**Hand-over note: support vest for camera gimbals**

I spent a day with a crew that films live events and drama. Their operators hold a two-handed camera gimbal for hours, and their arms and lower backs give out. They want a worn, unpowered support vest with two arms, which puts the weight on the hips and leaves the hands to steer.

**What it must do**
- Carry 25 kg on the pair of arms, 12.5 kg each. The lift must also adjust down to 4 kg an arm, by hand.
- Follow the hands through at least 600 mm of height. Each arm reaches at least 750 mm from where it leaves the back.
- Work from beside the operator or from overhead. Overhead, the arms start at least 300 mm higher, adjustable over 70 mm, and don't fold when the tip is knocked sideways with 40 N.
- Let the wearer drop an arm out of the way without help. One careless pull must never release a loaded arm.

**Fit and size**
- Back length adjustable over at least 35 mm; the angle at the hips by 10 degrees each way.
- The lifting parts of the arms no more than 80 mm wide, so that they pass the body.
- The complete kit no more than 13 kg.

**What it meets**
- Gimbal handles of 30 mm tube.
- Accessories with a 16 mm spigot, which should plug into each arm.

**Surroundings:** outdoors and in studios, with sweat, dust and showers. Settings change between takes, without tools.

**Volume:** 300 a year.

**Our shop:** sewing room, CNC mills and lathes, saws, presses and an assembly bench. Outside we can call on moulders, foundries, forges, extruders, sheet-metal and tube shops, 3D printing, spring makers, grinding, heat treatment and coating.

**Design reasoning**

**What 12.5 kg does at arm's length**

1. **Load cases.** Each arm carries 12.5 × 9.81 = 123 N. Held straight, with its extension out and the tube clamp turned outwards, the load hangs 956 mm from the root swivel: 117 N·m, plus about 15 for the arm itself, so 132 N·m. At the socket in the back the lever is 996 mm and the moment about 140 N·m. The hips take 245 N of payload and about 146 N of kit, 391 N in all.

**Making the load float**

2. **Two lifting sections an arm.** One parallelogram swinging 60 degrees each way would need links of 600 / (2 × sin 60°) = 346 mm, and 43 N·m from one spring for the payload alone. Two sections with 210 mm links need 26 N·m each and can fold the camera in towards the chest. They give 4 × 210 × sin 60° = 727 mm of height.

3. **A tension spring inside each section, with a movable anchor.** A counterweight at a quarter of the lever would weigh 50 kg an arm. Changing the spring's preload fails too: from 12.5 to 4 kg the outer section's moment falls from 36 to 13.5 N·m, so 771 N would have to fall to about 290 N. With its 220 N of initial tension the spring is then stretched by only 5 mm, and is shut about 7 degrees above level. Instead, a knob turns an M8 screw that moves a bronze carrier 34.5 mm, so the spring's offset runs from 11.5 to 46 mm.
   - Outer section, level, extension out, load beside the arm: 123 N × 268 mm (the deck dips 5 degrees) = 33 N·m, plus about 3 of its own weight. The spring gives (220 + 13 × 42.4) = 771 N, × 200/202 × 46 mm = 35 N·m, about 1 short.
   - Inner section: about 150 N × 210 mm = 32 N·m needed. The spring gives 867 N × 200/209 × 46 mm = 38 N·m.
   - Set for the full load, the spring pulls up to 1260 N at the lower stop. Its 4.8 mm wire sees 717 MPa, or 930 with curvature, half of its 1860 MPa strength.

4. **Links and pivots.** The spring lies between the link walls, so the section is 70.4 mm wide over its screw heads. Each pivot runs in HK0908 needle bearings, rated at 3.7 kN static for an estimated 1.7 kN. A bent elbow twists the inner section, so its upper link is a closed-top hat section. Rubber pads end the travel both ways.

**Reaching round the wearer**

5. **Four upright swivels an arm:** root, shoulder and two at the elbow. One elbow swivel would stop at 93 degrees; two let the forearm fold right back. Their HK1010 bearings stand 64 mm apart, so 132 N·m puts 2.1 kN on each, against 5.1 kN static. The hollow 10 mm axles are case-hardened, as the needles run on them.

6. **Posts that lock three swivels for overhead work.** Each 6 mm post slides into the next block. It is sized for 35 N·m, which is 43 N at the tube, at most 806 mm from the shoulder swivel.

7. **At the tip,** two hand-turned joints keep the tube clamp upright. The load's 75 mm offset gives 9 N·m, or 0.9 kN on each needle bearing.

**Dropping an arm on purpose only**

8. **Root pin, cam and pawl.** The arm plugs in on a 14 mm pin. 140 N·m on its 269 mm³ section modulus is 520 MPa at the socket's mouth, and I estimate about 560 in the retaining groove, so it is stainless 420 at 48 HRC. Straight out to the side, the arm turns its cam with 132 N·m. Two coiled pins 32 mm apart take 4.1 kN each, against 10 kN.

9. **Release.** The load holds the pawl shut. To free an arm the wearer turns a safety lock, lifts the arm, then pulls a ring on the chest. Each wire's housing leaves an adjuster on the bridge, crosses over, passes behind the other tower and runs over the shoulder. There is no other cable or hose.

**One pair of arms, two heights**

10. **A Y frame with its own sockets.** A second pair of arms would add 7.4 kg. The same arms plug into a yoke 382 mm higher instead. There a key and a bolt fix the cam. The legs slide 80 mm in 20 mm steps on sprung clips and are clamped by wing knobs. One loaded arm straight out to the side tips the frame with 123 N × 1.13 m, plus 21 for the arm itself, so 160 N·m. With the legs 128 mm apart, that pulls the far one up with about 1.2 kN, and a knob's friction holds only about 250 N. So the end of each tower's knob stands 4 mm deep in its leg, where the pull bends its M6 stud with about 190 MPa.

**Getting 391 N to the hips**

11. **Back-length slide.** Friction at 0.3 would need 1.3 kN of clamping. Two cones in a row of seats carry the load instead, over 40 mm in 8 mm steps, and a cam handle holds them in.

12. **Side arms to the belt.** Toothed rosettes set their pitch. An estimated 60 N·m goes through four 4 mm dowels on a 12 mm radius: 1.25 kN each, or 99 MPa. The belt locks on by studs with a quarter turn, and its angle is clamped within 15 degrees each way. Each side arm's extension carries 196 N, and a knob's friction would hold only about 250 N. So it is set in 10 mm steps, and the end of its knob's stud stands in a notch of the rail.

**Making 300 a year**

- **Aluminium bodies, links, legs and clamps:** milled, then anodised. At these numbers casting dies would serve few pieces. Inside corners get cutter radii, and the link walls are open so that all four bearing seats are reamed in one set-up. 6061-T6 is the rule; 7075-T6 goes where I estimate more than about 165 MPa, and into some small turned pieces.
- **Pins, axles, posts, sleeves:** turned. Needle journals are 16MnCr5, case-hardened and ground.
- **Pawls and cams:** 42CrMo4, milled, with hardened contact faces.
- **Wing knobs and ratchet levers:** investment cast in stainless 304. At 3,600 and 2,400 a year, their curved grips suit a casting.
- **Soft goods:** nylon and webbing cut and sewn, the shoulder straps screen-printed with their warning first, foam pads cut or pressed, ABS stiffeners cut.
- **Bought:** main springs, 40 HK0908 and 16 HK1010 bearings, thrust washers, rosettes, buckles, elastic cords, cable fittings, screws and dowels.

**Order of assembly**

1. Press bearings and washers into links and forks, and bushes into towers and yoke.
2. Build carrier, spring, guide pins, screw and knob into each spring block.
3. Add the links. With the carrier at its end and the link swung past its stop the spring is shut, so its last pin goes in without a puller. Then close the parallelogram.
4. Join the sections by their axles; add posts, spigot screws, extension and mount.
5. Fit locks and pawls to the towers; join towers, bridge, back plate and rail.
6. Sew the vest and screw it to the plate; add side arms and belt.
7. Plug in the Y frame and turn the towers' knobs into its legs, run the release cables, plug in the arms, hang the cords, set the springs.

For service an arm unplugs by one button. Pivot and axle screws are held by thread locker and come out with hexagon keys.

**Check against the brief**

| Target | Verdict |
|---|---|
| 25 kg on the pair | Balanced when level with the clamp beside the arm and the extension in, by calculation (about 30 N·m of 35); about 1 N·m short with it out; **missed** with the clamp turned outwards and the extension out; strength to be tested |
| Down to 4 kg an arm | About 3 kg when level; to be tested |
| 600 mm of height | Met as travel, 727 mm; the uneven lift over it stays open |
| 750 mm reach | Met, 871 mm with the extension in |
| Overhead 300 mm higher, over 70 mm | Met, 382 mm and 80 mm; locking the slides against an upward pull is missed |
| 40 N sideways knock | 43 N by calculation, under a tenth to spare: the stress in the post's O-ring groove is to be worked out; to be tested |
| Dropping an arm without help | To be tested: the safety lock sits on the back, and must move if the wearer can't reach it |
| No careless release | Met with the safety lock set: three separate actions; unplugging takes a press on the button and a 24 mm pull |
| Back length 35 mm | Met, 40 mm |
| Hip angle 10 degrees | Met, about 15 degrees; holding it under the worst load is missed |
| Width 80 mm | Met, 70.4 mm |
| 13 kg | **Missed:** about 14.9 kg, half of it in the arms. Shedding 1.9 kg would thin loaded parts: will the buyer accept this weight, plus what the changes below add? |
| 30 mm tube, 16 mm spigot | Met: both fit, and a hand screw locks the spigot in its bush, as a loose accessory could fall |
| Weight on the hips | Load path provided; share to be tested |
| Sweat, dust, showers | To be tested: bearings are greased, not sealed; the blackened steel parts and all springs need a finish that resists rust |
| Settings without tools | No tool needed; the effort at the spring knobs is to be tested |

**Weak spots**
- The lift isn't constant. At full load I estimate 20 N too much at 45 degrees down and 50 N too little at 45 up. That lies within the 600 mm asked for, so the spring's rate and anchors must be worked out again, or the buyer asked whether the hands may make up the rest.
- With the tube clamp turned straight outwards and the extension out, the outer section needs 45 N·m and has 35, so a full load sinks. Its spring must pull 29% harder (45 / 35 = 1.29); wire, pivots and the 4 kg setting are then to be worked out again.
- Nothing buffers an arm that is let fall; the hand must lower it. The load must come off before an arm is dropped: a warning, still to be drawn, is to say so on the strap at each pull ring. The empty arm's fall from level brings about 14 J (15 N·m × sin 70°) onto its 5 mm stop pin: a buffer must be worked out, and the fall needs a test.
- The belt clamp holds 6 N·m. The worst load can ask about 8, and it then slips to its stop. Teeth must replace its friction, as on the side arms.
- One loaded arm far out to the side tips the Y frame sideways. That case needs a test. Its upward pull of about 1.2 kN also levers the sprung clips open, so hand-set pins must lock the slides. Their place is to be worked out, as holes there weaken the lips that guide the legs.

**Open points**
- The model below doesn't have the stronger spring, the belt's teeth, the slides' pins, the arms' buffers, the printed warning and the finishes against rust yet.
- Its release waits for these, and for the sums and tests named above.
- The weight waits for the buyer's answer.

design.py (build123d, millimetres) builds the pieces and their assembly, and ends with product, the parts list, where each made piece names the folder of its shop programs. Part 1 of 4:

FILE: design.py
"""Passive two-arm gimbal support vest, put together in side mode, with both arms resting on their latches."""

import math
from collections import defaultdict
from contextlib import contextmanager
from functools import cache

from build123d import *


# ---------------------------------------------------------------- sizes: arm
LINK, PIVOT, LIFT = 210, 31.5, 60  # link length, half the distance between the pivots of a block, swing each way
LINK_HALF, LINK_INSIDE, LINK_END, COLLAR_HALF = 20, 15, 11.5, 23  # half widths, and the radius round a pivot
CROWN, COLLAR = 36, 54  # height of the upper link over its pivots; length of its collars
BLOCK_HALF, EAR_OUTSIDE, EAR_INSIDE, EAR = 30, 33, 24.1, 10
BLOCK_FRONT, BLOCK_FLOOR, BLOCK_BACK, SWIVEL = 14, 27.5, 35, 50  # from the line of the pivots
FORK, FORK_GAP, KNUCKLE, KNUCKLE_SLOT, TONGUE, EYE, THROAT = 35, 27, 26.5, 12.5, 5, 14, 15.5  # half heights, radius and slot depth of a swivel
BLOCK_CORNER = 20  # half width of the back wall, which stops the swivel
JOURNAL, NEEDLE_CUP, NEEDLE_WIDTH = 9, 13, 8  # HK0908 needle bearing: 3.7 kN static, for 1.7 kN at the rated load
THRUST_WASHER, WASHER_OUTSIDE, CUP_PROUD = 1, 17, 0.8  # each washer is pressed on the end of its cup
PIVOT_THREAD, PIVOT_GRIP, PIVOT_TAP = 12, 5.1, 6.1  # behind the thread, a reamed land in the ear locates the journal
AXLE, SWIVEL_CUP, SWIVEL_WIDTH = 10, 14, 10
SWIVEL_WASHER, SWIVEL_FLOAT = (16, 1.5), 0.15  # outside and thickness; end play on each side
NEEDLE_SEAT, SWIVEL_SEAT = NEEDLE_CUP - 0.03, SWIVEL_CUP - 0.03  # press fits in aluminium
JOURNAL_SEAT, AXLE_SEAT = JOURNAL + 0.02, FORK_GAP + SWIVEL_WIDTH
ROOT_LINK, ROOT_RISE, ELBOW, ELBOW_RISE, MOUNT = 150, 50, 110, 35, 40
UNIVERSAL, UNIVERSAL_BOSS = (40, 3), 18  # place of the 16 mm universal mount in the root link; where its hand screw's thread begins, from its axis
PIN, PIN_LENGTH, PIN_GROOVE, PIN_SEAT = 14, 24, 14.6, 20  # root pin; middle of its groove from the socket's face
CAM, CAM_GAP, CAM_DOWEL, CAM_SLOT, CAM_PIN_ANGLE = 8, 0.5, 16, 17, 155
CAM_SPRING_PIN = 5
FIXING, FIXING_AT, FIXING_LUG, FIXING_GRIP = 10, 24, 8.5, 28  # the bolt for top mode, its distance from the root pin, the lugs' radius, its shank
SCREW_X, GUIDE_Y, GUIDE_PIN, CARRIER_HALF, CARRIER_BOSS = 20, 10, 5, 7, 12.5  # spring adjuster
# The inner spring's pin stands high in its link, which evens out the lift. The outer carrier reaches into its section, which keeps the top-heavy adapter from running away.
CARRIER_REACH = 2
UPPER_ANCHOR, LOWER_ANCHOR, ANCHOR_PIN = (10, 16), (LINK - 10, 6), 6  # spring pins in the links
# Main spring, from its maker with a plug screwed into each end: 27 active coils of peened VDSiCr wire (1860 MPa), 13 N/mm, 220 N initial tension, 159.6 from eye to eye when shut.
# Level, an arm floats with 30 to 123 N, on the cord or the adapter, with the extension in or out; the rated load takes 46 mm of the carrier's offset at most.
# With that load at the lower stop the spring pulls 1260 N: 720 MPa, or 930 with Wahl's factor. As in all such arms, the lift falls off towards the upper stop.
SPRING_WIRE, SPRING_OUTSIDE, SPRING_EYE, SPRING_PLUG, MAIN_SPRING_LENGTH = 4.8, 29.5, 5.5, 2.5, 168
PAD_LENGTH, PAD_WIDTH, PAD_HEIGHT = 20, 5, 4
POST_AT, POST_TRAVEL, POST_SCREWS = 36, 5, ((33.5, -10), (33.5, 10))  # limit post, from its swivel
POST_GUIDE, POST_HOLE = 6, 6.3  # its bore in the link, and the hole in the tongue, which allows for the swivel's end play
POST, POST_TAIL, POST_NOSE = POST_GUIDE - 0.05, 4.5, POST_AT - EYE - 0.5  # its diameter, and its ends from the knob
RING_AT, RING_GROOVE = 8.5, 1.6  # place and width of the half-round groove for its O-ring, as far from the tongue as the knob's slot allows
RING_LEAD_IN, RING_LEAD_ANGLE = 1.2, 20  # for its O-ring, at the guide's mouth, to ISO 3601-2
DECK_TILT, DECK, DECK_FLOOR, DECK_SLOT = 5, 39, 31, 13  # the forearm's top
DECK_FROM, DECK_TO, DECK_PLATE, DECK_LEVER = 36, 125, 4, 100
DECK_SCREWS = [(x, y) for x in (44, 116) for y in (-18, 18)]
GUIDE_SCREW, REACH, TIP = 205, 50, 253  # along the extension
TIP_SCREWS, TIP_HEAD, TIP_HALF, TIP_FLOOR, TIP_TOP, TIP_DOVETAIL = (-8, 10), 18, 22, 10, 18, 10.5
TIP_LOCK, TIP_STOP = (6.4, 2.2), 1.7  # where the lever's screw ends in the notch of the adapter's foot; height of the stop pin
CRANK, HUB_LENGTH, BARREL, ADAPTER_PILOT = 42, 18, 24, 8  # adapter
SOCKET_PLATE, SOCKET_FLOOR, SOCKET, SOCKET_HALF, SOCKET_LOCK = 4, 16, 19, 14, (4.5, 12)  # the lever's screw: above the stud's axis, and along it
SOCKET_SCREWS = [(x, y) for x in (-10.5, 10.5) for y in (-10.5, 10.5)]
SHORT_SHOULDER, LONG_SHOULDER = 19, 23.5  # a shoulder screw is seated in a reamed bore, which keeps the bending off its thread
TUBE, CLAMP_HALF, CLAMP_HINGE, CLAMP_BOLT, CLAMP_BOSS, STUD = 30, 14, (-22, 0), (24, -8), 26, 23  # clamp for 30 mm gimbal tube
STUD_SHANK, STUD_HEAD, SWING_BOLT = 10, (14.9, 5), 25
LEVER_COLLAR, LEVER_HEXAGON, LEVER_GRIP, LEVER_WEB, LEVER_LIFT, LEVER_THREAD = 10, 9, 2.5, 1.2, 2.8, 9.5  # the lever is lifted off its nut's hexagon to be set back
HOOK, HOOK_WIRE, CORD, CORD_PIN = 34, 3.5, 178, (20, -33)  # the cord hangs from the end block

# ---------------------------------------------------------------- sizes: back frame (x across, y up from the sockets, z out from the plate)
SOCKET_X, SOCKET_HEIGHT, PLATE, TOWER, TOWER_INSIDE, TOWER_SIDE = 67, 495, 5, 52, 25, 86
SLEEVE, SLEEVE_DEPTH, TAIL_BUSH, TAIL_BUSH_LENGTH, SOCKET_DEPTH = 18, 9, 17, 6, PIN_LENGTH + 1
BUTTON_OFFSET, BUTTON_WALL, BUTTON_BORE, BUTTON_TRAVEL, BUTTON_SCREW, STOP_PIN_SEAT = 9.5, 19, 43, 9, 5, 9.5
PAWL, PAWL_LIFT, PAWL_DOWELS, PAWL_WIRE = (31, -39), 20, ((10, -2), (17.4, -1)), (-18, -2)
LOCK, LOCK_PUSH, LOCK_FINGER, COVER, COVER_SCREWS = (40, -72), 1.5, 48.7, 3, ((-7, -19), (7, -19))
COVER_ENDS, COVER_PLAY = (-28, 23), 0.15  # the cover's recess, from the lock; its play at each end
TOWER_SCREWS, BRIDGE_SCREWS = [(31, 44), (94, -21), (88, 26), (31, -39), (62, -126)], [(46, 29), (32, 44)]
RAIL_SCREWS, VEST_SCREWS = (30, -30, -75, -170), [(x, y) for x in (-20, 20) for y in (52,)] + [(x, y) for x in (-57, 57) for y in (-60, -165)]
WIRE_X, TIE_ROD, BRIDGE_TOP, BRIDGE_BAR = 13, (-7, 45), 66, 51
RAIL_FOOT, RAIL_TOP, RAIL_DOVETAIL, TORSO, TORSO_SCREW = 8, 15, 15.6, 40, -97
HANDLE, PITCH_AXIS, HUB_X, ROSETTE = (-143, 27.5), (-175, 36), 66, 5
ROSETTE_SCREWS = ((8, 0), (0, 8), (-8, 0), (0, -8))
ROSETTE_STUD_SEAT = 12  # how deep the lever's stud sits in the carriage's hub
ROSETTE_DOWELS, ROSETTE_DOWEL_SEAT = [(x, y) for x in (-8.5, 8.5) for y in (-8.5, 8.5)], 5  # they take the 60 N m that a side arm passes to the belt: 100 MPa
BRAKE_PAD, BRAKE_SQUEEZE, BRAKE_SHOE, CAM_THROW, BRAKE_LIFT = 3, 0.75, 2.5, 3, 2.6  # the dovetail's play takes 0.25 of the squeeze
INDEX_X, INDEX_STEP, INDEX_PIN, INDEX_DEPTH = 8, 8, 6, 1.4  # the shoe's two cones, and their seats in the rail
LEG_X, LEG_HALF, LEG_THICK, LEG_FOOT, LEG_LENGTH, LEG_FACE, Y_SLIDE = 64, 13.2, 18, -23, 275, 32, 80
LEG_KNOB, LEG_SCREW, CLIP, CATCH, LEG_STEP = 160, 218, (104, 38), 54, 20
LEG_SEAT = 4  # how deep the end of a tower's knob stands in a lower leg
BRACE_X, BRACE_SCREWS, YOKE_SCREWS, YOKE_END, YOKE_SOCKET = 11.5, (190, 220), [(-8, 307), (8, 307)], 131, (382, 13)
SIDE_SLOPE, SIDE_ELBOW, SLIDER_AT, SIDE_SPLAY = 21, (109, -63), 67, 15  # side arm, from its rosette
STRUT_LUG, SIDE_KNOB, SIDE_END, SIDE_DOVETAIL, SIDE_STOP, SIDE_REACH = (-13, -58), (16.5, -62), (14, -161), 6.4, (15, -50), 50  # from the side arm's elbow
SIDE_NOTCH, SIDE_STEP = 3.5, 10  # floor of the side rail's notches, from its middle; the knob's stud ends in one and carries the load
BUCKLE_DISC, FORK_SLOPE, FORK_EYE, FORK_SCREWS, BUCKLE_KNOB = (-55, -13), 28, 47, ((25, -14), (25, 14)), 40  # from the end of the extension
FORK_THICK, FORK_BORE, FORK_MOUTH, HUB_TONGUE = 7, 22, 16, 4
STUD_FLANGE, STUD_GRIP, WAVE_GAP, HIP_FOOT, HIP_SCREWS = 3, 6, 0.7, 6, (-20, 20)  # belt stud and its bracket

# ---------------------------------------------------------------- sizes: vest and belt
SHELL, CLOTH, STIFFENER, HIP_STIFFENER, PADDING = 6, 2, 3, 2, 10
PANEL_EDGE = [(0, 87), (50, 90, 60), (100, 122, 30), (184, 92, 12), (112, -150, 40), (136, -180, 20), (120, -226, 30), (60, -243, 200), (0, -243)]
BINDING = 9
SHOULDER, SHOULDER_SLOPE, SHOULDER_BACK, SHOULDER_TOP, SHOULDER_FRONT = (133, 76), 17, 32, 130, 72  # where a strap leaves the panel; its radii and its flat
RIB_STRAP_HEIGHT, WEBBING, CHEST_STRAP, SHOULDER_BUCKLE = -200, 38, 25, (8, 104)  # the buckle: across its strap, and forward of the panel
BAR, BUCKLE_BAR, BUCKLE_TAB, LOOP_SLOPE, LAP = 4, 22, 30, 20, 0.05  # a buckle's bars; how webbing comes back onto itself behind one
BELT_FLAT, BELT_RADIUS, BELT_SIDE, BELT_STRAP, BELT_STRAP_HEIGHT, BELT_FRONT, BELT_TOP = 55, 126, 30, 50, 47, 84, 128

# ---------------------------------------------------------------- pose
STOW_UP, STOW_DOWN, SIDE_PITCH, HANDLE_OPEN = 20, 70, 20, 86
ROOT_TURN, SHOULDER_TURN, ELBOW_TURNS = 90, 55, (-36, 88)

PITCH = {3: 0.5, 4: 0.7, 5: 0.8, 6: 1, 8: 1.25, 12: 0.75}  # metric threads; M12 is fine
CLEAR = {3: 3.4, 4: 4.5, 5: 5.5, 6: 6.6}
X, Y, Z = Vector(1, 0, 0), Vector(0, 1, 0), Vector(0, 0, 1)
PLAN, SIDE, END = Plane.XY, Plane.XZ, Plane.YZ
BOTH = (-1, 1)
CUT, KEEP = Mode.SUBTRACT, Mode.INTERSECT


# ---------------------------------------------------------------- sketches and features
def polar(r, angle, centre=(0, 0)):
    return centre[0] + r * math.cos(math.radians(angle)), centre[1] + r * math.sin(math.radians(angle))


def turn(point, angle, centre=(0, 0)):
    """A point turned about the origin, then moved to centre."""
    return polar(point[1], angle + 90, polar(point[0], angle, centre))


def closed(arcs):
    """The face inside corners (one point each) and arcs (three points each), joined by lines."""
    edges = []
    for this, following in zip(arcs, arcs[1:] + arcs[:1]):
        if len(this) == 3:
            edges.append(Edge.make_three_point_arc(*this))
        if (following[0] - this[-1]).length > 1e-6:
            edges.append(Edge.make_line(this[-1], following[0]))
    face = Face(Wire(edges))
    return face if face.normal_at().Z > 0 else -face


def poly(points, radius=0):
    """A polygon with rounded corners; a third number gives a corner its own radius."""
    corners, arcs = [Vector(*p[:2]) for p in points], []
    for k, p in enumerate(corners):
        r = points[k][2] if len(points[k]) > 2 else radius
        a, b = (corners[k - 1] - p).normalized(), (corners[(k + 1) % len(corners)] - p).normalized()
        half = math.radians(a.get_angle(b)) / 2
        straight = not r or half > 1.57
        arcs.append([p] if straight else [p + a * (r / math.tan(half)), p + (a + b).normalized() * (r / math.sin(half) - r), p + b * (r / math.tan(half))])
    return closed(arcs)


def around(*circles):
    """The outline that runs anticlockwise round circles (x, y, radius); a negative radius is a hollow, none a corner."""
    circles, headings, arcs = [(*c, 0)[:3] for c in circles], [], []
    for (x0, y0, r0), (x1, y1, r1) in zip(circles, circles[1:] + circles[:1]):
        headings.append(math.degrees(math.atan2(y1 - y0, x1 - x0) - math.asin((r1 - r0) / math.hypot(x1 - x0, y1 - y0))))
    for k, (x, y, r) in enumerate(circles):
        sweep = (headings[k] - headings[k - 1]) % 360 - 360 * (r < 0)
        arcs.append([Vector(*polar(r, headings[k - 1] - 90 + f * sweep, (x, y))) for f in ((0, 0.5, 1) if r else (0,))])
    return closed(arcs)


def rect(x0, x1, y0, y1, radius=0):
    return poly([(x0, y0), (x1, y0), (x1, y1), (x0, y1)], radius)


def disc(centre, d):
    return Face(Wire.make_circle(d / 2, Plane((*centre, 0))))


def slot(a, b, width):
    return around((*a, width / 2), (*b, width / 2))


def ring(centre, outside, inside):
    return disc(centre, outside) - disc(centre, inside)


def flipped(points, side=-1):
    return [(side * p[0], *p[1:]) for p in points]


def symmetric(points):
    """A right half, completed by its mirror image."""
    return list(points) + [p for p in flipped(points)[::-1] if p[0]]


def dovetail(half, wide_at, narrow_at):
    """A 60 degree dovetail, 2 x half across at its wide end."""
    narrow = half - abs(wide_at - narrow_at) * math.tan(math.radians(30))
    return [(-half, wide_at), (half, wide_at), (narrow, narrow_at), (-narrow, narrow_at)]


def prism(plane, sketches, start, stop, mode=Mode.ADD):
    """Extrudes sketches between two heights over a plane."""
    for sketch in sketches if isinstance(sketches, list) else [sketches]:
        extrude(plane.offset(min(start, stop)) * sketch, amount=abs(stop - start), dir=plane.z_dir, mode=mode)


def recess(plane, sketches, half, depth):
    """The same pockets in both faces of a piece that is 2 x half thick."""
    for side in BOTH:
        prism(plane, sketches, side * (half - depth), side * (half + 1), CUT)


def rim(part, plane, *heights):
    """The outer edges of the flat faces at these heights over a plane."""
    faces = [f for f in part.faces().filter_by(plane) if any(abs(plane.to_local_coords(f.center()).Z - h) < 1e-3 for h in heights)]
    return [edge for face in faces for edge in face.outer_wire().edges()]


def lathe(*profile, mode=Mode.ADD):
    """Revolves a half section of (diameter, z) about Z; a third number rounds a corner."""
    revolve(SIDE * poly([(d / 2, *rest) for d, *rest in profile]), Axis.Z, mode=mode)


def hollow(spots, way, *profile):
    """Round holes from spots along way; profile is (diameter, depth) from the mouth inward."""
    section = SIDE * poly([(0, 0), *[(d / 2, depth) for d, depth in profile], (0, profile[-1][1])])
    add([Plane(spot, z_dir=way) * Solid.revolve(section, 360, Axis.Z) for spot in spots], mode=CUT)


def drill(spots, way, d, depth):
    hollow(spots, way, (d, 0), (d, depth))


def tight(d):
    """The size of the undersize reamer for a dowel that is pressed in."""
    return round(d - 0.02, 2)


def seat(spots, way, d, depth):
    """A reamed hole with a lead-in."""
    hollow(spots, way, (d + 0.8, 0), (d, 0.4), (d, depth))


def tap(spots, way, d, depth, run_on=2):
    """A blind thread, with the core hole running on under it for so many pitches."""
    core = round(d - PITCH[d], 1)
    hollow(spots, way, (d, 0), (d, depth), (core, depth), (core, depth + run_on * PITCH[d]))


def sink(spots, way, d, depth):
    """A clearance hole with the countersink of an ISO 10642 screw."""
    hollow(spots, way, (2.24 * d, 0), (CLEAR[d], (2.24 * d - CLEAR[d]) / 2), (CLEAR[d], depth))


def hexagon(across):
    return poly([polar(across / math.sqrt(3), 60 * k) for k in range(6)])


def key_socket(across, top, depth):
    """A broached hexagon socket over its pilot hole."""
    prism(PLAN, hexagon(across), top - depth, top, CUT)
    drill([(0, 0, top)], -Z, across, depth + 0.6)


def at_height(points, z):
    return [(x, y, z) for x, y in points]


def on_side(points, y):
    return [(x, y, z) for x, z in points]


def mirrored(part, plane=END):
    with BuildPart() as other:
        add(part)
        mirror(about=plane, mode=Mode.REPLACE)
    return other.part


def rise(length=LINK):
    """How far the end of a raised link lies out and up."""
    return polar(length, LIFT)


# ---------------------------------------------------------------- arm: links and blocks
def round_end(x, way, low, high):
    """Rounds the end of a link about its swivel."""
    prism(PLAN, rect(x, x + way * 2 * EYE, -2 * EYE, 2 * EYE) - disc((x, 0), 2 * EYE), low, high, CUT)


def axle_bore(x, z):
    """Through a knuckle, with a recess for the thrust washer in each face."""
    d, deep = SWIVEL_WASHER[0] + 0.1, KNUCKLE + SWIVEL_FLOAT + SWIVEL_WASHER[1] - FORK_GAP
    for side in BOTH:
        hollow([(x, 0, z + side * KNUCKLE)], -side * Z, (d, 0), (d, deep), (AXLE + 0.8, deep), (AXLE, deep + 0.4), (AXLE, KNUCKLE))


def fork_seats(x):
    """A boss on each lug of a fork, and the seats of the needle bearings."""
    for side in BOTH:
        prism(PLAN, disc((x, 0), 20), side * FORK, side * AXLE_SEAT)
        seat([(x, 0, side * AXLE_SEAT)], -side * Z, SWIVEL_SEAT, AXLE_SEAT)


def knuckle(x, z, way):
    """The end of a link that lies in a block's fork: axle bore, slot for the tongue, and the limit post's guide."""
    round_end(x, way, z - FORK, z + FORK)
    prism(SIDE, rect(x - way * THROAT, x + way * 2 * EYE, z - KNUCKLE_SLOT, z + KNUCKLE_SLOT, 3.1), -2 * EYE, 2 * EYE, CUT)
    axle_bore(x, z)
    mouth = POST_GUIDE + 2 * RING_LEAD_IN * math.tan(math.radians(RING_LEAD_ANGLE))
    hollow([(x - way * THROAT, 0, z)], -way * X, (mouth, 0), (POST_GUIDE, RING_LEAD_IN), (POST_GUIDE, POST_AT + 5 - THROAT))
    prism(SIDE, slot((x - way * POST_AT, z), (x - way * (POST_AT - POST_TRAVEL), z), 5), -EYE, EYE, CUT)
    for side in BOTH:
        prism(PLAN, rect(x - way * 9.5, x - way * 41.5, -10.5, 10.5, 6.2), z + side * 12, z + side * FORK, CUT)
        prism(PLAN, rect(x - way * 18, x - way * 41.5, -9, 9, 6.2), z + side * 5, z + side * FORK, CUT)
        drill([(x - way * a, side * EYE, z + b) for a, b in POST_SCREWS], -side * Y, 3, EYE)


PIN_FITS, PIN_COVE = (PIN - 0.04, PIN + 0.04), 4.1  # in the socket and in the block; radius of the groove, round the release button


@cache
def make_root_pin():
    run, fit = PIN_FITS
    end = CAM_GAP + CAM + PIN_SEAT
    with BuildPart() as pin:
        lathe((0, -PIN_LENGTH), (run - 2, -PIN_LENGTH), (run, 1 - PIN_LENGTH), (run, CAM_GAP), (fit, CAM_GAP + 0.5), (fit, end - 1), (fit - 1, end), (0, end))
        revolve(SIDE * disc((BUTTON_OFFSET, -PIN_GROOVE), 2 * PIN_COVE), Axis.Z, mode=CUT)
        drill([(0, PIN, end - PIN_SEAT / 2)], -Y, 4.2, 2 * PIN)
    return pin.part


def arc_slot(first, last, width):
    """A slot round the root pin, between two angles."""
    sector = poly([(0, 0), *[polar(40, a) for a in (first, (first + last) / 2, last)]])
    return (ring((0, 0), 2 * CAM_SLOT + width, 2 * CAM_SLOT - width) & sector) + [disc(polar(CAM_SLOT, a), width) for a in (first, last)]


@cache
def make_latch_cam():
    """Its tooth rests on the pawl, the tower's stop pin runs in the curved slot, and in top mode the fixing bolt passes through its lug"""
    with BuildPart() as cam:
        prism(PLAN, around((0, 0, 22.5), (-12, -25, -3), (-8, -40, 1), (-3, -39, 3)) - rect(EYE, 30, -30, 30), -CAM / 2, CAM / 2)
        prism(PLAN, around((FIXING_AT, 0, FIXING_LUG), (EYE + 4.2, 13.6, -4.2), (EYE, 14), (EYE - 1, 14), (EYE - 1, -14), (EYE, -14), (EYE + 4.2, -13.6, -4.2)), -CAM / 2, CAM / 2)
        prism(PLAN, arc_slot(CAM_PIN_ANGLE - STOW_UP, CAM_PIN_ANGLE + STOW_DOWN, 5.1), -CAM, CAM, CUT)
        drill([(0, 0, CAM / 2)], -Z, PIN + 0.1, CAM)
        drill([(0, -27, CAM / 2)], -Z, 8, CAM)
        drill([(FIXING_AT, 0, CAM / 2)], -Z, FIXING + 0.1, CAM)
        drill([(0, side * CAM_DOWEL, CAM / 2) for side in BOTH], -Z, CAM_SPRING_PIN, CAM)
    return cam.part


@cache
def make_mount_block():
    face = CAM_GAP + CAM
    with BuildPart() as block:
        prism(PLAN, around((face, -EYE), (MOUNT, 0, EYE), (face, EYE)), -KNUCKLE, KNUCKLE)
        chamfer(rim(block, PLAN, -KNUCKLE, KNUCKLE), 1)
        axle_bore(MOUNT, 0)
        seat([(face, 0, 0)], X, PIN, PIN_SEAT + 1)
        drill([(face, 0, side * CAM_DOWEL) for side in BOTH], X, CAM_SPRING_PIN, 10)
        drill([(face + PIN_SEAT / 2, EYE, 0)], -Y, tight(4), 2 * EYE)
        prism(SIDE, rect(face + PIN_SEAT + 3.5, MOUNT + 2 * EYE, -13, 13, 6.2), -EYE, EYE, CUT)
        recess(PLAN, rect(face + 3, MOUNT - 9.5, -11, 11, 6.2), KNUCKLE, 6)
        for side in BOTH:
            tap([(MOUNT - 1, side * EYE, 18)], -side * Y, 4, 6.4)  # the screw that stops the inward swing goes in either side
    return block.part


@cache
def make_root_link():
    top, bottom, end = ROOT_RISE + KNUCKLE, ROOT_RISE - KNUCKLE, ROOT_LINK + EYE + 2
    with BuildPart() as link:
        prism(SIDE, poly([(-EYE - 2, -FORK), (36, -FORK, 8), (116, bottom, 8), (end, bottom), (end, top), (102, top, 8), (42, FORK, 8), (-EYE - 2, FORK)]), -EYE, EYE)
        chamfer(rim(link, SIDE, -EYE, EYE), 2)
        prism(SIDE, poly([(74, 8), (103, 28), (103, 64), (74, 44)], 4.2), -EYE, EYE, CUT)
        recess(SIDE, poly([(19, -28), (35, -28), (74, -1), (60, 39), (44, 28), (19, 28)], 4), EYE, 3)
        recess(SIDE, rect(108, 131, bottom + 4, bottom + 11, 3), EYE, 2)
        recess(SIDE, rect(108, 131, top - 11, top - 4, 3), EYE, 2)
        recess(SIDE, ring(UNIVERSAL, 40, 33), EYE, 3.5)
        prism(PLAN, rect(54, 106, -9, 9, 6.2), -FORK, top + 1, CUT)
        for side in BOTH:
            prism(PLAN, rect(18, 51.5, -9, 9, 6.2), UNIVERSAL[1] + (13.5 if side > 0 else -UNIVERSAL_BOSS), side * 2 * FORK, CUT)
        seat([(UNIVERSAL[0], EYE - 3, UNIVERSAL[1])], -Y, 22, 2 * EYE)
        drill([(UNIVERSAL[0], 0, -FORK)], Z, 6, FORK)  # for the hand screw
        round_end(0, -1, -FORK, FORK)
        prism(SIDE, rect(-2 * EYE, THROAT, -FORK_GAP, FORK_GAP), -2 * EYE, 2 * EYE, CUT)
        fork_seats(0)
        knuckle(ROOT_LINK, ROOT_RISE, 1)
    return link.part


@cache
def make_universal_bush():
    """Takes a 16 mm spigot, which a hand screw locks through the hole in its side."""
    with BuildPart() as bush:
        lathe((17.6, 2), (26, 2), (27, 1.5), (27, 0), (22.06, 0), (22.06, -21), (21, -22), (16, -22), (16, 1.2))
        drill([(11.5, 0, -11)], -X, 6.4, 5)
    return bush.part


@cache
def make_elbow_link():
    flat, end = 34, EYE + 2
    low, high = ELBOW_RISE - KNUCKLE, ELBOW_RISE + KNUCKLE
    opposite = lambda points: [(ELBOW - x, ELBOW_RISE - z) for x, z in points]
    window, groove = [(45, -9), (64, 6), (45, 21)], [(23, 16), (35, 16), (35, 22), (23, 22)]
    with BuildPart() as link:
        prism(SIDE, poly([(-end, -KNUCKLE), (flat, -KNUCKLE, 8), (ELBOW - flat, low, 8), (ELBOW + end, low), (ELBOW + end, high), (ELBOW - flat, high, 8), (flat, KNUCKLE, 8), (-end, KNUCKLE)]), -EYE, EYE)
        chamfer(rim(link, SIDE, -EYE, EYE), 2)
        prism(SIDE, [poly(window, 3.2), poly(opposite(window), 3.2)], -EYE, EYE, CUT)
        under = [(x, -z) for x, z in groove]
        recess(SIDE, [poly(p, 2.5) for p in (groove, under, opposite(groove), opposite(under))], EYE, 2)
        prism(PLAN, rect(44, ELBOW - 44, -10.5, 10.5, 6.2), -KNUCKLE, high, CUT)
        knuckle(0, 0, -1)
        knuckle(ELBOW, ELBOW_RISE, 1)
    return link.part


def pivot_holes():
    """In both ears at each pivot: a fine thread, and behind it a land that is reamed in line with the other ear's."""
    spots = [(0, z) for z in (-PIVOT, PIVOT)]
    drill(on_side(spots, EAR_OUTSIDE), -Y, JOURNAL_SEAT, 2 * EAR_OUTSIDE)
    for side in BOTH:
        tap(on_side(spots, side * EAR_OUTSIDE), -side * Y, PIVOT_THREAD, PIVOT_TAP, 1.6)


def fork_block(block, front, step):
    """What the root and spring blocks share: ears for four pivot screws, which stand out as far back as step, and a swivel's fork with its tongue."""
    end = SWIVEL + EYE + 2
    prism(SIDE, around((0, PIVOT, EAR), *front, (0, -PIVOT, EAR), (BLOCK_FLOOR, -FORK), (end, -FORK), (end, FORK), (BLOCK_FLOOR, FORK)), -EAR_OUTSIDE, EAR_OUTSIDE)
    recess(SIDE, rect(step, end, -2 * FORK, 2 * FORK), EAR_OUTSIDE, EAR_OUTSIDE - BLOCK_HALF)
    chamfer(rim(block, SIDE, -EAR_OUTSIDE, EAR_OUTSIDE), 1)
    for side in BOTH:
        edge = [(BLOCK_FLOOR - 0.5, BLOCK_HALF), (BLOCK_BACK, BLOCK_CORNER), (BLOCK_BACK, EYE), (end, EYE), (end, BLOCK_HALF)]
        prism(PLAN, poly([(x, side * y) for x, y in edge]), -2 * FORK, 2 * FORK, CUT)
        prism(SIDE, rect(BLOCK_BACK, end, side * TONGUE, side * FORK_GAP), -BLOCK_HALF, BLOCK_HALF, CUT)
    pivot_holes()
    round_end(SWIVEL, 1, -FORK, FORK)
    prism(PLAN, rect(-2 * EAR, BLOCK_FRONT, -EAR_INSIDE, EAR_INSIDE), -2 * FORK, 2 * FORK, CUT)
    prism(END, rect(-EAR_INSIDE, EAR_INSIDE, -FORK_GAP, FORK_GAP, 5.2), 0, BLOCK_FLOOR, CUT)
    prism(END, rect(3 - BLOCK_HALF, BLOCK_HALF - 3, -22, 22, 5.2), -2 * EAR, BLOCK_FLOOR - 2, CUT)
    prism(END, rect(0.5 - BLOCK_CORNER, BLOCK_CORNER - 0.5, -FORK_GAP, FORK_GAP, 5.2), 0, BLOCK_BACK - 3, CUT)
    fork_seats(SWIVEL)
    drill([(SWIVEL + EYE, 0, 0)], -X, POST_HOLE, EYE)


@cache
def make_root_block():
    with BuildPart() as block:
        fork_block(block, [(-7, 0, -6)], 11)
        recess(SIDE, [around((9, side * 13, 8), (23, side * 13 - 8, 2), (23, side * 13 + 8, 2)) for side in BOTH], EAR_OUTSIDE, EAR_OUTSIDE - BLOCK_HALF + 1.2)
        prism(PLAN, rect(-EAR, BLOCK_FLOOR, -EAR_INSIDE, EAR_INSIDE, 6.2), -2 * FORK, 2 * FORK, CUT)
    return block.part


@cache
def make_spring_block():
    step = 18
    with BuildPart() as block:
        fork_block(block, [], step)
        prism(END, rect(3 - EAR_OUTSIDE, EAR_OUTSIDE - 3, -22, 22, 5.2), -2 * EAR, step - 3, CUT)
        recess(SIDE, slot((0, 0), (step + 2, 0), 3.2), EAR_OUTSIDE, 1.2)
        recess(SIDE, [slot((step + 2.2, side * 6), (step + 2.2, side * 29), 4.2) for side in BOTH], BLOCK_HALF, 1.2)
        recess(PLAN, rect(BLOCK_FRONT - 1, BLOCK_BACK, -EAR_INSIDE, EAR_INSIDE), 2 * FORK, FORK)
        prism(PLAN, [rect(0, BLOCK_FLOOR - 2, side * (GUIDE_Y + 5), side * EAR_INSIDE, 3.1) for side in BOTH], -FORK, FORK, CUT)
        drill([(SCREW_X, 0, FORK)], -Z, 8, FORK - FORK_GAP)
        drill([(SCREW_X, y, FORK) for y in (-GUIDE_Y, GUIDE_Y)], -Z, tight(GUIDE_PIN), 2 * FORK)
        drill([(SCREW_X, 0, -FORK)], Z, 6, FORK - FORK_GAP)
    return block.part


def link_bores(*spots, half=COLLAR_HALF):
    """Bearing seats, reamed in line through both walls."""
    for side in BOTH:
        seat(on_side(spots, side * half), -side * Y, NEEDLE_SEAT, half)


@cache
def make_upper_link():
    """Between the collars it is a hat section without a window, for the side load that a bent elbow puts on it."""
    bevel, wall, shelf, ridge = 8, 2.5, 25.5, 12
    with BuildPart() as link:
        prism(SIDE, around((0, 0, LINK_END), (LINK, 0, LINK_END), (LINK - 18, CROWN), (18, CROWN)), -COLLAR_HALF, COLLAR_HALF)
        prism(END, poly(symmetric([(COLLAR_HALF + 1, -20), (COLLAR_HALF + 1, CROWN - bevel - 1), (COLLAR_HALF - bevel - 1, CROWN + 1)])), -20, LINK + 20, KEEP)
        ends = ((0, 1), (LINK, -1))
        prism(PLAN, [rect(x - way * 20, x + way * (COLLAR - 3), -LINK_INSIDE, LINK_INSIDE, 6.2) for x, way in ends], -20, CROWN - 3, CUT)
        prism(PLAN, rect(0, LINK, wall - ridge, ridge - wall), -20, CROWN - 3, CUT)
        prism(PLAN, rect(COLLAR - 20, LINK - COLLAR + 20, wall - LINK_HALF, LINK_HALF - wall), -20, shelf - wall, CUT)
        prism(PLAN, [rect(x + way * 17, x + way * (COLLAR - 3), -20, 20, 6.2) for x, way in ends], -20, CROWN - bevel - 1, CUT)
        waist = [(COLLAR - 3, COLLAR_HALF + 1.5), (COLLAR + 6, LINK_HALF, 10), (LINK - COLLAR - 6, LINK_HALF, 10), (LINK - COLLAR + 3, COLLAR_HALF + 1.5)]
        prism(PLAN, [poly([(x, side * y, *r) for x, y, *r in waist]) for side in BOTH], -20, CROWN, CUT)
        prism(PLAN, [rect(COLLAR, LINK - COLLAR, side * ridge, side * 40, 8.2) for side in BOTH], shelf, CROWN, CUT)
        prism(PLAN, slot((COLLAR + 6, 0), (LINK - COLLAR - 6, 0), 11), CROWN - 1.2, CROWN, CUT)
        link_bores((0, 0), (LINK, 0))
        drill(on_side([UPPER_ANCHOR], COLLAR_HALF), -Y, tight(ANCHOR_PIN), 2 * COLLAR_HALF)
    return link.part


PAD_SEAT = PIVOT - LINK_END - PAD_HEIGHT


@cache
def make_lower_link():
    belly, waist, floor = -14.5, -12.5, 2
    under = [(0, -LINK_END), (14, belly), (44, belly), (50, waist)]
    first, last = (LINK - PAD_LENGTH) / 2, (LINK + PAD_LENGTH) / 2
    with BuildPart() as link:
        top = [(LINK, LINK_END), (188, LINK_END), (182, 8), (last + 9, 8), (last + 3, PAD_SEAT), (first - 3, PAD_SEAT), (first - 9, 8), (28, 8), (22, LINK_END), (0, LINK_END)]
        prism(SIDE, poly(under + [(LINK - x, z) for x, z in under[::-1]] + top, 5), -LINK_HALF, LINK_HALF)
        prism(SIDE, [disc((x, 0), 2 * LINK_END) for x in (0, LINK)], -LINK_HALF, LINK_HALF)
        prism(SIDE, [disc((x, 0), WASHER_OUTSIDE) for x in (0, LINK)], -COLLAR_HALF, COLLAR_HALF)
        prism(SIDE, poly([(first, PAD_SEAT - 4, 3), (last, PAD_SEAT - 4, 3), (last, PAD_SEAT), (first, PAD_SEAT)]), -COLLAR_HALF, COLLAR_HALF)  # under the stop pads
        prism(PLAN, [rect(x - 16, x + 16, -LINK_INSIDE, LINK_INSIDE, 6.2) for x in (0, LINK)], -20, 20, CUT)
        prism(PLAN, [rect(x - 44, x + 44, -LINK_INSIDE, LINK_INSIDE, 6.2) for x in (0, LINK)], belly + floor + 0.5, 20, CUT)
        prism(PLAN, rect(17, LINK - 17, -17, 17, 6.2), waist + floor, 20, CUT)
        recess(SIDE, slot((58, -2), (LINK - 58, -2), 9), LINK_HALF, 1)
        link_bores((0, 0), (LINK, 0))
        drill(on_side([LOWER_ANCHOR], COLLAR_HALF), -Y, tight(ANCHOR_PIN), 2 * COLLAR_HALF)
    return link.part


@cache
def make_forearm():
    """The outer section's upper link, drawn with its deck level."""
    far = polar(LINK, DECK_TILT)
    truss = [[(30, 12), (62, -1), (98, 2), (48, 27), (40, 27)], [(62, 27), (108, 4), (124, 27)], [(118, 4), (150, 7), (176, 27), (134, 27)]]
    with BuildPart() as arm:
        prism(SIDE, around((0, 0, LINK_END), (*far, LINK_END), (far[0] + 9, DECK), (DECK_FROM, DECK)), -COLLAR_HALF, COLLAR_HALF)
        chamfer(rim(arm, SIDE, -COLLAR_HALF, COLLAR_HALF), 1)
        prism(PLAN, rect(-20, LINK + 20, -LINK_INSIDE, LINK_INSIDE), -20, DECK_FLOOR - 4.5, CUT)
        prism(PLAN, rect(0, LINK + 20, -DECK_SLOT, DECK_SLOT), DECK_FLOOR, DECK, CUT)
        prism(PLAN, rect(-20, DECK_FROM + 14, -DECK_SLOT, DECK_SLOT, 6.2), 0, DECK, CUT)
        prism(PLAN, rect(10, far[0] - 10, -19, 19, 6.2), -20, DECK_FLOOR - 2.5, CUT)
        prism(PLAN, rect(DECK_FROM + 20, GUIDE_SCREW - 10, -10, 10, 6.2), 0, DECK, CUT)
        recess(SIDE, [poly(p, 2.6) for p in truss], COLLAR_HALF, 2.4)
        prism(PLAN, [slot((DECK_FROM + 16, side * 18), (DECK_LEVER - 8, side * 18), 5.2) for side in BOTH], DECK_FLOOR, DECK, CUT)
        link_bores((0, 0), far)
        tap(at_height(DECK_SCREWS, DECK), -Z, 3, 6)
        drill([(GUIDE_SCREW, 0, DECK_FLOOR)], -Z, 4, 10)
        for side in BOTH:
            drill([(DECK_LEVER, side * COLLAR_HALF, (DECK + DECK_FLOOR) / 2)], -side * Y, 4, COLLAR_HALF - DECK_SLOT)
    return arm.part


@cache
def make_end_block():
    """Closes the outer parallelogram and stays upright; the cord hangs between its two lugs"""
    web, cheek = 12.5, 8
    with BuildPart() as block:
        prism(SIDE, around((0, PIVOT, EAR), (-9, 0, -6), (0, -PIVOT, EAR), (web, -PIVOT + 4, 4), (web, 6, 4)), -EAR_OUTSIDE, EAR_OUTSIDE)
        chamfer(rim(block, SIDE, -EAR_OUTSIDE, EAR_OUTSIDE), 1)
        recess(SIDE, rect(-2 * EAR, 2 * web, 11 - PIVOT, PIVOT - 11), EAR_OUTSIDE, 4)
        prism(SIDE, around((web, CORD_PIN[1] - 5), (*CORD_PIN, 5), (web + 4, -14), (web, -14)), -cheek, cheek)
        prism(PLAN, rect(-2 * EAR, web, -EAR_INSIDE, EAR_INSIDE), -2 * FORK, 2 * FORK, CUT)
        prism(PLAN, rect(0, 2 * web, -EAR_INSIDE, EAR_INSIDE), 8, 2 * FORK, CUT)
        prism(PLAN, rect(0, 3 * web, -2.5, 2.5), -2 * FORK, CORD_PIN[1] + 9, CUT)
        pivot_holes()
        drill(on_side([CORD_PIN], cheek), -Y, tight(5), 2 * cheek)
    return block.part


@cache
def make_deck_plate():
    with BuildPart() as plate:
        prism(PLAN, rect(DECK_FROM, DECK_TO, -COLLAR_HALF, COLLAR_HALF, 3), 0, DECK_PLATE)
        chamfer(rim(plate, PLAN, DECK_PLATE), 1)
        prism(PLAN, rect(DECK_FROM + 14, DECK_TO - 15, -20, 20, 5.2), 0, 2.2, CUT)
        sink(at_height(DECK_SCREWS, DECK_PLATE), -Z, 3, DECK_PLATE)
    return plate.part


EXTENSION_THICK = DECK - DECK_FLOOR - 0.1


@cache
def make_extension():
    half, thick = DECK_SLOT - 0.05, EXTENSION_THICK
    edge = [(DECK_FROM + 4, half), (TIP - 26, half, 5.2), (TIP - 20, TIP_HEAD, 3), (TIP + 18, TIP_HEAD, 3)]
    with BuildPart() as slide:
        prism(PLAN, poly(edge + [(x, -y, *r) for x, y, *r in edge[::-1]]), 0, thick)
        prism(PLAN, slot((GUIDE_SCREW - REACH, 0), (GUIDE_SCREW, 0), 4.2), 0, thick, CUT)
        prism(PLAN, [rect(DECK_FROM + 7, GUIDE_SCREW - REACH - 6, -10, 10, 4), rect(GUIDE_SCREW + 8, TIP + 15.5, -7, 7, 3.1)], 0, thick - 1.8, CUT)
        prism(PLAN, [slot((GUIDE_SCREW - 10 * k, side * 5.5), (GUIDE_SCREW - 10 * k, side * 10), 1.1) for k in range(8) for side in BOTH], thick - 0.3, thick, CUT)
        for side in BOTH:
            drill([(TIP + x, side * TIP_HEAD, thick / 2) for x in TIP_SCREWS], -side * Y, 4, TIP_HEAD - 7)
    return slide.part


@cache
def make_tip_clamp():
    """The accessory joint: a dovetail across the end of the extension, which it grips between two cheeks."""
    with BuildPart() as clamp:
        prism(PLAN, rect(-16, 18, -TIP_HALF, TIP_HALF, 3), -EXTENSION_THICK, TIP_TOP)
        chamfer(rim(clamp, PLAN, TIP_TOP), 1.5)
        prism(SIDE, poly(dovetail(TIP_DOVETAIL, TIP_FLOOR, TIP_TOP)), -TIP_HALF, TIP_HALF, CUT)
        prism(PLAN, rect(-20, 20, -TIP_HEAD - 0.05, TIP_HEAD + 0.05), -EXTENSION_THICK, 0, CUT)
        prism(PLAN, [rect(-13, 15, side * 4, side * TIP_HEAD, 3.1) for side in BOTH], 0, TIP_FLOOR - 3, CUT)
        drill([(x, TIP_HALF, -EXTENSION_THICK / 2) for x in TIP_SCREWS], -Y, CLEAR[4], 2 * TIP_HALF)
        drill([(0, 0, TIP_FLOOR)], -Z, tight(4), TIP_FLOOR)
        drill([(18, 0, TIP_FLOOR + TIP_LOCK[1])], -X, 4, 11)
    return clamp.part


# ---------------------------------------------------------------- arm: pivots, spring adjuster, limit posts
PIVOT_RELIEF, PIVOT_JOURNAL = 1.2, (-PIVOT_GRIP, LINK_INSIDE + 0.2 - EAR_OUTSIDE)


@cache
def make_pivot_screw():
    """Its journal is case-hardened and ground, and runs without a notch through the ear's land into the needles: 1.7 kN bend it with 115 MPa."""
    (start, end), d, relief = PIVOT_JOURNAL, PIVOT_THREAD, PIVOT_THREAD - 1.2
    with BuildPart() as screw:
        lathe((5, 2.2), (13.6, 2.2), (15, 1.5), (15, 0), (relief, 0), (relief, -PIVOT_RELIEF), (d, -PIVOT_RELIEF), (d, start + 0.3), (d - 0.6, start), (JOURNAL, start), (JOURNAL, end + 0.5), (JOURNAL - 1, end), (5, end))
        key_socket(5, 2.2, 4)
    return screw.part


AXLE_HALF, AXLE_GROUND = AXLE_SEAT + 0.2, AXLE - 0.01  # its screw seats on its end, and leaves the fork free


@cache
def make_axle():
    """Case-hardened and ground for the needles, and hollow."""
    end = 2 * AXLE_HALF
    with BuildPart() as axle:
        lathe((0, 2.5), (17, 2.5), (19, 1.5), (19, 0), (AXLE_GROUND, 0), (AXLE_GROUND, 0.6 - end), (AXLE - 1.2, -end), (0, -end))
        tap([(0, 0, -end)], Z, 6, 11)
        drill([(0, 0, 2.5)], -Z, 6, end - 14)
        key_socket(6, 2.5, 4)
    return axle.part


@cache
def make_axle_screw():
    with BuildPart() as screw:
        lathe((0, 5.5), (8, 5.5), (19, 1), (19, 0), (4.6, 0), (4.6, -1.6), (6, -1.6), (6, -8.8), (4.6, -9.5), (0, -9.5))
        key_socket(4, 5.5, 3)
    return screw.part


WASHER, KNOB_PLAY = 1.6, 0.4  # the lead screw's end play allows for two washers as they are sold
KNOB_TOP, KNOB_PIN = -FORK - WASHER - KNOB_PLAY, 8


@cache
def make_lead_screw():
    head, end = FORK + WASHER, KNOB_TOP - 14
    with BuildPart() as screw:
        lathe((0, head + 3), (11, head + 3), (12, head + 2.5), (12, head), (7.96, head), (7.96, FORK_GAP - 1), (6.3, FORK_GAP - 1), (6.3, FORK_GAP - 3), (8, FORK_GAP - 3),
              (8, 2 - FORK_GAP), (5.96, 1 - FORK_GAP), (5.96, end + 0.5), (5, end), (0, end))
        drill([(0, 4, KNOB_TOP - KNOB_PIN)], -Y, 2.05, 8)
    return screw.part


@cache
def make_weight_knob():
    with BuildPart() as knob:
        lathe((0, -26), (17, -26), (20, -24.5), (20, -12), (14, -4), (12, -4), (12, 0), (0, 0))
        drill([(0, 0, 0)], -Z, 6, 16)
        drill([(0, 10, -KNOB_PIN)], -Y, tight(2), 20)
    return knob.part


@cache
def make_spring_carrier(reach=0):
    """Runs on the lead screw and two guide pins, and holds the spring's eye; its boss ends the travel before the spring is overloaded"""
    nose = 6
    with BuildPart() as carrier:
        prism(PLAN, around((SCREW_X, -GUIDE_Y, 4), (SCREW_X, 0, 6.2), (SCREW_X, GUIDE_Y, 4), (SCREW_X, 0, 6.2)), -CARRIER_HALF, CARRIER_HALF)
        prism(PLAN, disc((SCREW_X, 0), 12), CARRIER_HALF, CARRIER_BOSS)
        prism(SIDE, around((-reach, 0, 5), (SCREW_X, -5), (SCREW_X, 5)), -nose, nose)
        prism(PLAN, rect(-10, SCREW_X - 7, -2.6, 2.6, 2.1), -CARRIER_HALF, CARRIER_HALF, CUT)
        drill([(SCREW_X, 0, CARRIER_BOSS)], -Z, 8, CARRIER_BOSS + CARRIER_HALF)
        drill([(SCREW_X, y, CARRIER_HALF) for y in (-GUIDE_Y, GUIDE_Y)], -Z, GUIDE_PIN + 0.05, 2 * CARRIER_HALF)
        drill([(-reach, nose, 0)], -Y, tight(ANCHOR_PIN), 2 * nose)
    return carrier.part


def make_long_carrier():
    return make_spring_carrier(CARRIER_REACH)


def spring_ends(outer):
    """The pins of the inner or the outer section's spring, carrier first, as (out, up) from the middle of its first block."""
    x, z = turn(LOWER_ANCHOR, LIFT, (0, -PIVOT)) if outer else turn(UPPER_ANCHOR, LIFT, (0, PIVOT))
    out = CARRIER_REACH if outer else rise()[0]
    return [(out, z + math.sqrt(MAIN_SPRING_LENGTH**2 - (x - out) ** 2) * (-1 if outer else 1)), (x, z)]


SPRINGS = {
    "Button spring": dict(wire=0.7, outer=7.4, active_coils=7, free_length=22, fitted_length=BUTTON_BORE - BUTTON_WALL - 6),
    "Pawl spring": dict(wire=0.65, outer=5, active_coils=12, free_length=21, fitted_length=16.5),
    "Lock spring": dict(wire=0.7, outer=7.4, active_coils=4, free_length=13, fitted_length=10),
    "Clip spring": dict(wire=0.6, outer=5, active_coils=5, free_length=10.5, fitted_length=8.5),
    "Lever spring": dict(wire=0.6, outer=8.4, active_coils=2.5, free_length=10, fitted_length=6.5),
}


@cache
def make_spring(name):
    """A stock spring as it is fitted."""
    outer, wire, length = (SPRINGS[name][key] for key in ("outer", "wire", "fitted_length"))
    with BuildPart() as spring:
        prism(PLAN, ring((0, 0), outer, outer - 2 * wire), 0, length)
    return spring.part


@cache
def make_limit_post():
    """Hardened; it slides into the tongue of a block and locks the swivel straight; an O-ring, squeezed 0.2, keeps it where it is put."""
    with BuildPart() as post:
        lathe((0, -POST_TAIL), (5.2, -POST_TAIL), (POST, 0.4 - POST_TAIL), (POST, POST_NOSE - 1), (4.6, POST_NOSE), (0, POST_NOSE))
        revolve(SIDE * disc((POST_GUIDE / 2, RING_AT), RING_GROOVE), Axis.Z, mode=CUT)
        drill([(0, 3, 0)], -Y, 3, 6)
    return post.part


@cache
def make_limit_knob():
    top = EYE + 3.2
    with BuildPart() as knob:
        lathe((0, -2.5), (2.4, -2.5), (3, -2.2), (3, 2), (2.3, 2), (2.3, 3), (4, 3), (4, top), (8, top), (8, top + 5), (6, top + 6), (0, top + 6))
    return knob.part


@cache
def make_limit_cover():
    with BuildPart() as cover:
        prism(PLAN, rect(25, 44, -14.5, 14.5, 3), 0, 3)
        chamfer(rim(cover, PLAN, 3), 0.8)
        prism(PLAN, slot((POST_AT - POST_TRAVEL, 0), (POST_AT, 0), 4.1), 0, 3, CUT)
        sink(at_height(POST_SCREWS, 3), -Z, 3, 3)
    return cover.part


# ---------------------------------------------------------------- adapters, clamps, knobs
def pilot_hole(mouth, way, depth):
    """The reamed seat of a shoulder screw, and the thread under it."""
    drill([mouth], way, 8, depth)
    tap([Vector(mouth) + way * depth], way, 6, 9)


@cache
def make_adapter_foot():
    """It slides in until its groove ends on the tip clamp's pin; the lever's screw then stands 2.5 deep in its notch."""
    land, plate, under = TIP_DOVETAIL - 1.6, TIP_TOP - TIP_FLOOR + 0.5, HUB_LENGTH - 7.5
    with BuildPart() as foot:
        prism(SIDE, poly(dovetail(TIP_DOVETAIL - 0.1, 0, plate)) & rect(-land, land, 0, plate), -TIP_HALF, TIP_HALF)
        prism(SIDE, poly([(5, plate), (5, plate + 3), (-8, HUB_LENGTH), (-CRANK, HUB_LENGTH), (-CRANK, under), (-17, under), (-12, plate)]), -11, 11)
        prism(PLAN, disc((-CRANK, 0), 22), 0, HUB_LENGTH)
        prism(PLAN, slot((0, 0), (0, -2 * TIP_HALF), 4.2), 0, TIP_STOP + 0.5, CUT)
        prism(PLAN, rect(TIP_LOCK[0], 2 * land, -3.5, 3.5, 1.6), 0, TIP_LOCK[1] + 2.4, CUT)
        for way, z in ((1, 0), (-1, HUB_LENGTH)):
            seat([(-CRANK, 0, z)], way * Z, NEEDLE_SEAT, HUB_LENGTH / 2)
    return foot.part


def pin_seat(depth):
    """The reamed seat of an adapter's pin, and the thread behind it."""
    hollow([(0, 0, 0)], Z, (JOURNAL_SEAT + 0.8, 0), (JOURNAL_SEAT, 0.4), (JOURNAL_SEAT, ADAPTER_PILOT), (6, ADAPTER_PILOT), (6, depth))


@cache
def make_adapter_post():
    half = HUB_LENGTH / 2
    with BuildPart() as post:
        prism(SIDE, around((-10, 0), (10, 0), (0, BARREL, 12)), -half, half)
        chamfer(rim(post, SIDE, -half, half), 1.5)
        recess(SIDE, [slot((-5, z), (5, z), 3.2) for z in (6, 12)], half, 1)
        link_bores((0, BARREL), half=half)
        pin_seat(BARREL)
    return post.part

ADAPTER_PIN = ADAPTER_PILOT + THRUST_WASHER + HUB_LENGTH + 0.1


@cache
def make_adapter_pin():
    """Case-hardened and ground. It turns in two needle bearings, each with 0.9 kN at the rated load"""
    end = ADAPTER_PIN + 7.6
    with BuildPart() as pin:
        lathe((0, 2.2), (13.6, 2.2), (15, 1.5), (15, 0), (JOURNAL, 0), (JOURNAL, 0.4 - ADAPTER_PIN), (JOURNAL - 0.8, -ADAPTER_PIN), (4.6, -ADAPTER_PIN), (4.6, -ADAPTER_PIN - 1.6),
              (6, -ADAPTER_PIN - 1.6), (6, 0.6 - end), (4.8, -end), (0, -end))
        drill([(0, 0, 2.2)], -Z, 5, ADAPTER_PIN - 3)
        key_socket(5, 2.2, 4)
    return pin.part


@cache
def make_shoulder_screw(length):
    """The pivot of a pawl, and of a belt stud."""
    end = length + 7.6
    with BuildPart() as screw:
        lathe((0, 3), (10.4, 3), (12, 2.2), (12, 0), (7.96, 0), (7.96, -length), (4.6, -length), (4.6, -length - 1.6), (6, -length - 1.6), (6, 0.6 - end), (4.8, -end), (0, -end))
        key_socket(4, 3, 3)
    return screw.part


def make_short_shoulder_screw():
    return make_shoulder_screw(SHORT_SHOULDER)


def make_long_shoulder_screw():
    return make_shoulder_screw(LONG_SHOULDER)


def socket_outline():
    return rect(-SOCKET_HALF, SOCKET_HALF, -SOCKET_HALF, SOCKET_HALF, 3.5)


@cache
def make_socket_plate():
    """The back of the socket, with the boss that the adapter's pin is screwed into."""
    with BuildPart() as plate:
        prism(PLAN, disc((0, 0), 17), 0, SOCKET_FLOOR)
        prism(PLAN, socket_outline(), SOCKET_FLOOR - SOCKET_PLATE, SOCKET_FLOOR)
        drill(at_height(SOCKET_SCREWS, SOCKET_FLOOR), -Z, CLEAR[3], SOCKET_PLATE)
        pin_seat(SOCKET_FLOOR)
    return plate.part


@cache
def make_adapter_socket():
    """A side clamp's stud drops into its saddle, which carries the shank and shuts the head in; the lever's screw then comes in over the shank."""
    head, thick = STUD_HEAD
    with BuildPart() as socket:
        prism(PLAN, socket_outline(), 0, SOCKET)
        prism(PLAN, slot((0, 0), (2 * SOCKET_HALF, 0), STUD_SHANK + 0.1), 0, SOCKET, CUT)
        prism(PLAN, slot((0, 0), (2 * SOCKET_HALF, 0), head + 0.1), 0, thick + 0.2, CUT)
        prism(PLAN, socket_outline() - poly(symmetric([(8, -SOCKET_HALF), (SOCKET_HALF, -8), (SOCKET_HALF, 8), (8, SOCKET_HALF)])), 8.5, SOCKET, CUT)
        tap(at_height(SOCKET_SCREWS, 0), Z, 3, 5)
        drill([(SOCKET_LOCK[0], SOCKET_HALF, SOCKET_LOCK[1])], -Y, 4, 2 * SOCKET_HALF)
    return socket.part


def clamp_half(part, outline):
    """One jaw of a tube clamp. Shut, the two leave the bore 0.6 short of the tube, so they squeeze it."""
    prism(PLAN, outline, -CLAMP_HALF, CLAMP_HALF)
    chamfer(rim(part, PLAN, -CLAMP_HALF, CLAMP_HALF), 1)


@cache
def make_clamp_body():
    with BuildPart() as body:
        clamp_half(body, poly([(-27, 5.5, 5), (-27, -6, 4), (-17, -17, 4), (-8, -CLAMP_BOSS, 3), (8, -CLAMP_BOSS, 3), (16, -16, 4), (30, -14, 5), (30, 0), (-17, 0), (-17, 5.5, 4.5)]))
        prism(PLAN, disc((0, 0.3), TUBE), -CLAMP_HALF, CLAMP_HALF, CUT)
        prism(SIDE, rect(-30, -15.5, -6.1, 6.1), -10, 6.5, CUT)
        prism(SIDE, rect(16.6, 40, -3.6, 3.6, 3.1), -1, 20, CUT)
        drill(at_height([CLAMP_HINGE], CLAMP_HALF), -Z, tight(4), 2 * CLAMP_HALF)
        drill(at_height([CLAMP_BOLT], CLAMP_HALF), -Z, 4.1, 2 * CLAMP_HALF)
        drill([(0, -CLAMP_BOSS, 0)], Y, 8, 13)
    return body.part


@cache
def make_clamp_cap():
    with BuildPart() as cap:
        clamp_half(cap, poly([(-26.5, -4.5, 4), (-17.5, -4.5, 4), (-17.5, 0), (30, 0), (30, 9, 2), (16, 9, 3.1), (9, 20, 5), (-9, 20, 5), (-26.5, 8, 5)]))
        prism(PLAN, disc((0, -0.3), TUBE), -CLAMP_HALF, CLAMP_HALF, CUT)
        recess(PLAN, rect(-32, -16.5, -8, 6.5), CLAMP_HALF, CLAMP_HALF - 6)
        prism(SIDE, slot((CLAMP_BOLT[0], 0), (40, 0), 6.4), -12, 1, CUT)
        drill(at_height([CLAMP_HINGE], CLAMP_HALF), -Z, 4.05, 2 * CLAMP_HALF)
    return cap.part


@cache
def make_clamp_stud(eye=False):
    head, thick = STUD_HEAD
    with BuildPart() as stud:
        lathe((0, -10), (6.4, -10), (8, -9.2), (8, -2), (6.3, -2), (6.3, 0), (STUD_SHANK, 0), (STUD_SHANK, STUD - thick), (head, STUD - thick), (head, STUD - 0.8), (head - 1.6, STUD), (0, STUD))
        if eye:
            tap([(0, 0, STUD)], -Z, 5, 10)
    return stud.part


def make_eye_stud():
    return make_clamp_stud(True)


LEVER_SEAT = LEVER_GRIP + LEVER_WEB  # of its spring, over the lever's underside
LEVER_SCREW = LEVER_SEAT + SPRINGS["Lever spring"]["fitted_length"]


@cache
def make_wing_lever():
    """A ratchet lever: a spring holds it down on its nut's hexagon; lifted, it turns freely, so it tightens in strokes where it can't go round."""
    top = LEVER_SCREW + 2.5
    with BuildPart() as lever:
        prism(SIDE, poly([(-7, 0), (7, 0), (7, 3, 2), (16, 5.5, 8), (28, 9, 2), (27, 15, 2), (21, 14, 3), (16, 9, 6), (7, 7, 2), (7, top), (-7, top)]), -7, 7)
        prism(PLAN, around((0, 0, 6.8), (25, 0, 3.5)), 0, 16, KEEP)
        hollow([(0, 0, top)], -Z, (9.8, 0), (9.8, top - LEVER_SCREW + LEVER_LIFT), (8.6, top - LEVER_SCREW + LEVER_LIFT), (8.6, top - LEVER_SEAT), (7.1, top - LEVER_SEAT), (7.1, top))
        prism(PLAN, hexagon(LEVER_HEXAGON + 0.1), 0, LEVER_GRIP, CUT)
        drill([(0, 0, 0)], Z, LEVER_HEXAGON + 0.1, LEVER_GRIP + 0.3)
    return lever.part


@cache
def make_lever_nut():
    """Its collar stands the lever off, so that on a tube clamp the wing clears the cap all round."""
    top = LEVER_COLLAR + LEVER_SCREW
    with BuildPart() as nut:
        lathe((0, 0), (11, 0), (11, LEVER_COLLAR), (7, LEVER_COLLAR), (7, top - 0.4), (6.2, top), (0, top))
        prism(PLAN, hexagon(LEVER_HEXAGON), LEVER_COLLAR, LEVER_COLLAR + LEVER_GRIP)
        tap([(0, 0, 0)], Z, 6, LEVER_THREAD)
        tap([(0, 0, top)], -Z, 5, 7.4)
    return nut.part


@cache
def make_wing_knob():
    with BuildPart() as knob:
        prism(SIDE, poly(symmetric([(6.5, 0), (6.5, 2, 2.1), (13, 7, 3), (13, 17, 2), (6, 17, 2), (5, 9, 2.1)])), -6.5, 6.5)
        prism(PLAN, around((0, 0, 6.5), (10.5, 0, 2.5)) + around((0, 0, 6.5), (-10.5, 0, 2.5)), 0, 18, KEEP)
        drill([(0, 0, 0)], Z, 6, 9)
    return knob.part


@cache
def make_small_lever():
    with BuildPart() as lever:
        prism(PLAN, around((0, 0, 4.5), (16, 0, 2.2)), 0, 7)
        prism(SIDE, poly([(5, 0), (8, 3, 2.1), (20, 3), (20, 0)]), -5, 5, CUT)
        drill([(0, 0, 7)], -Z, 4, 7)
    return lever.part
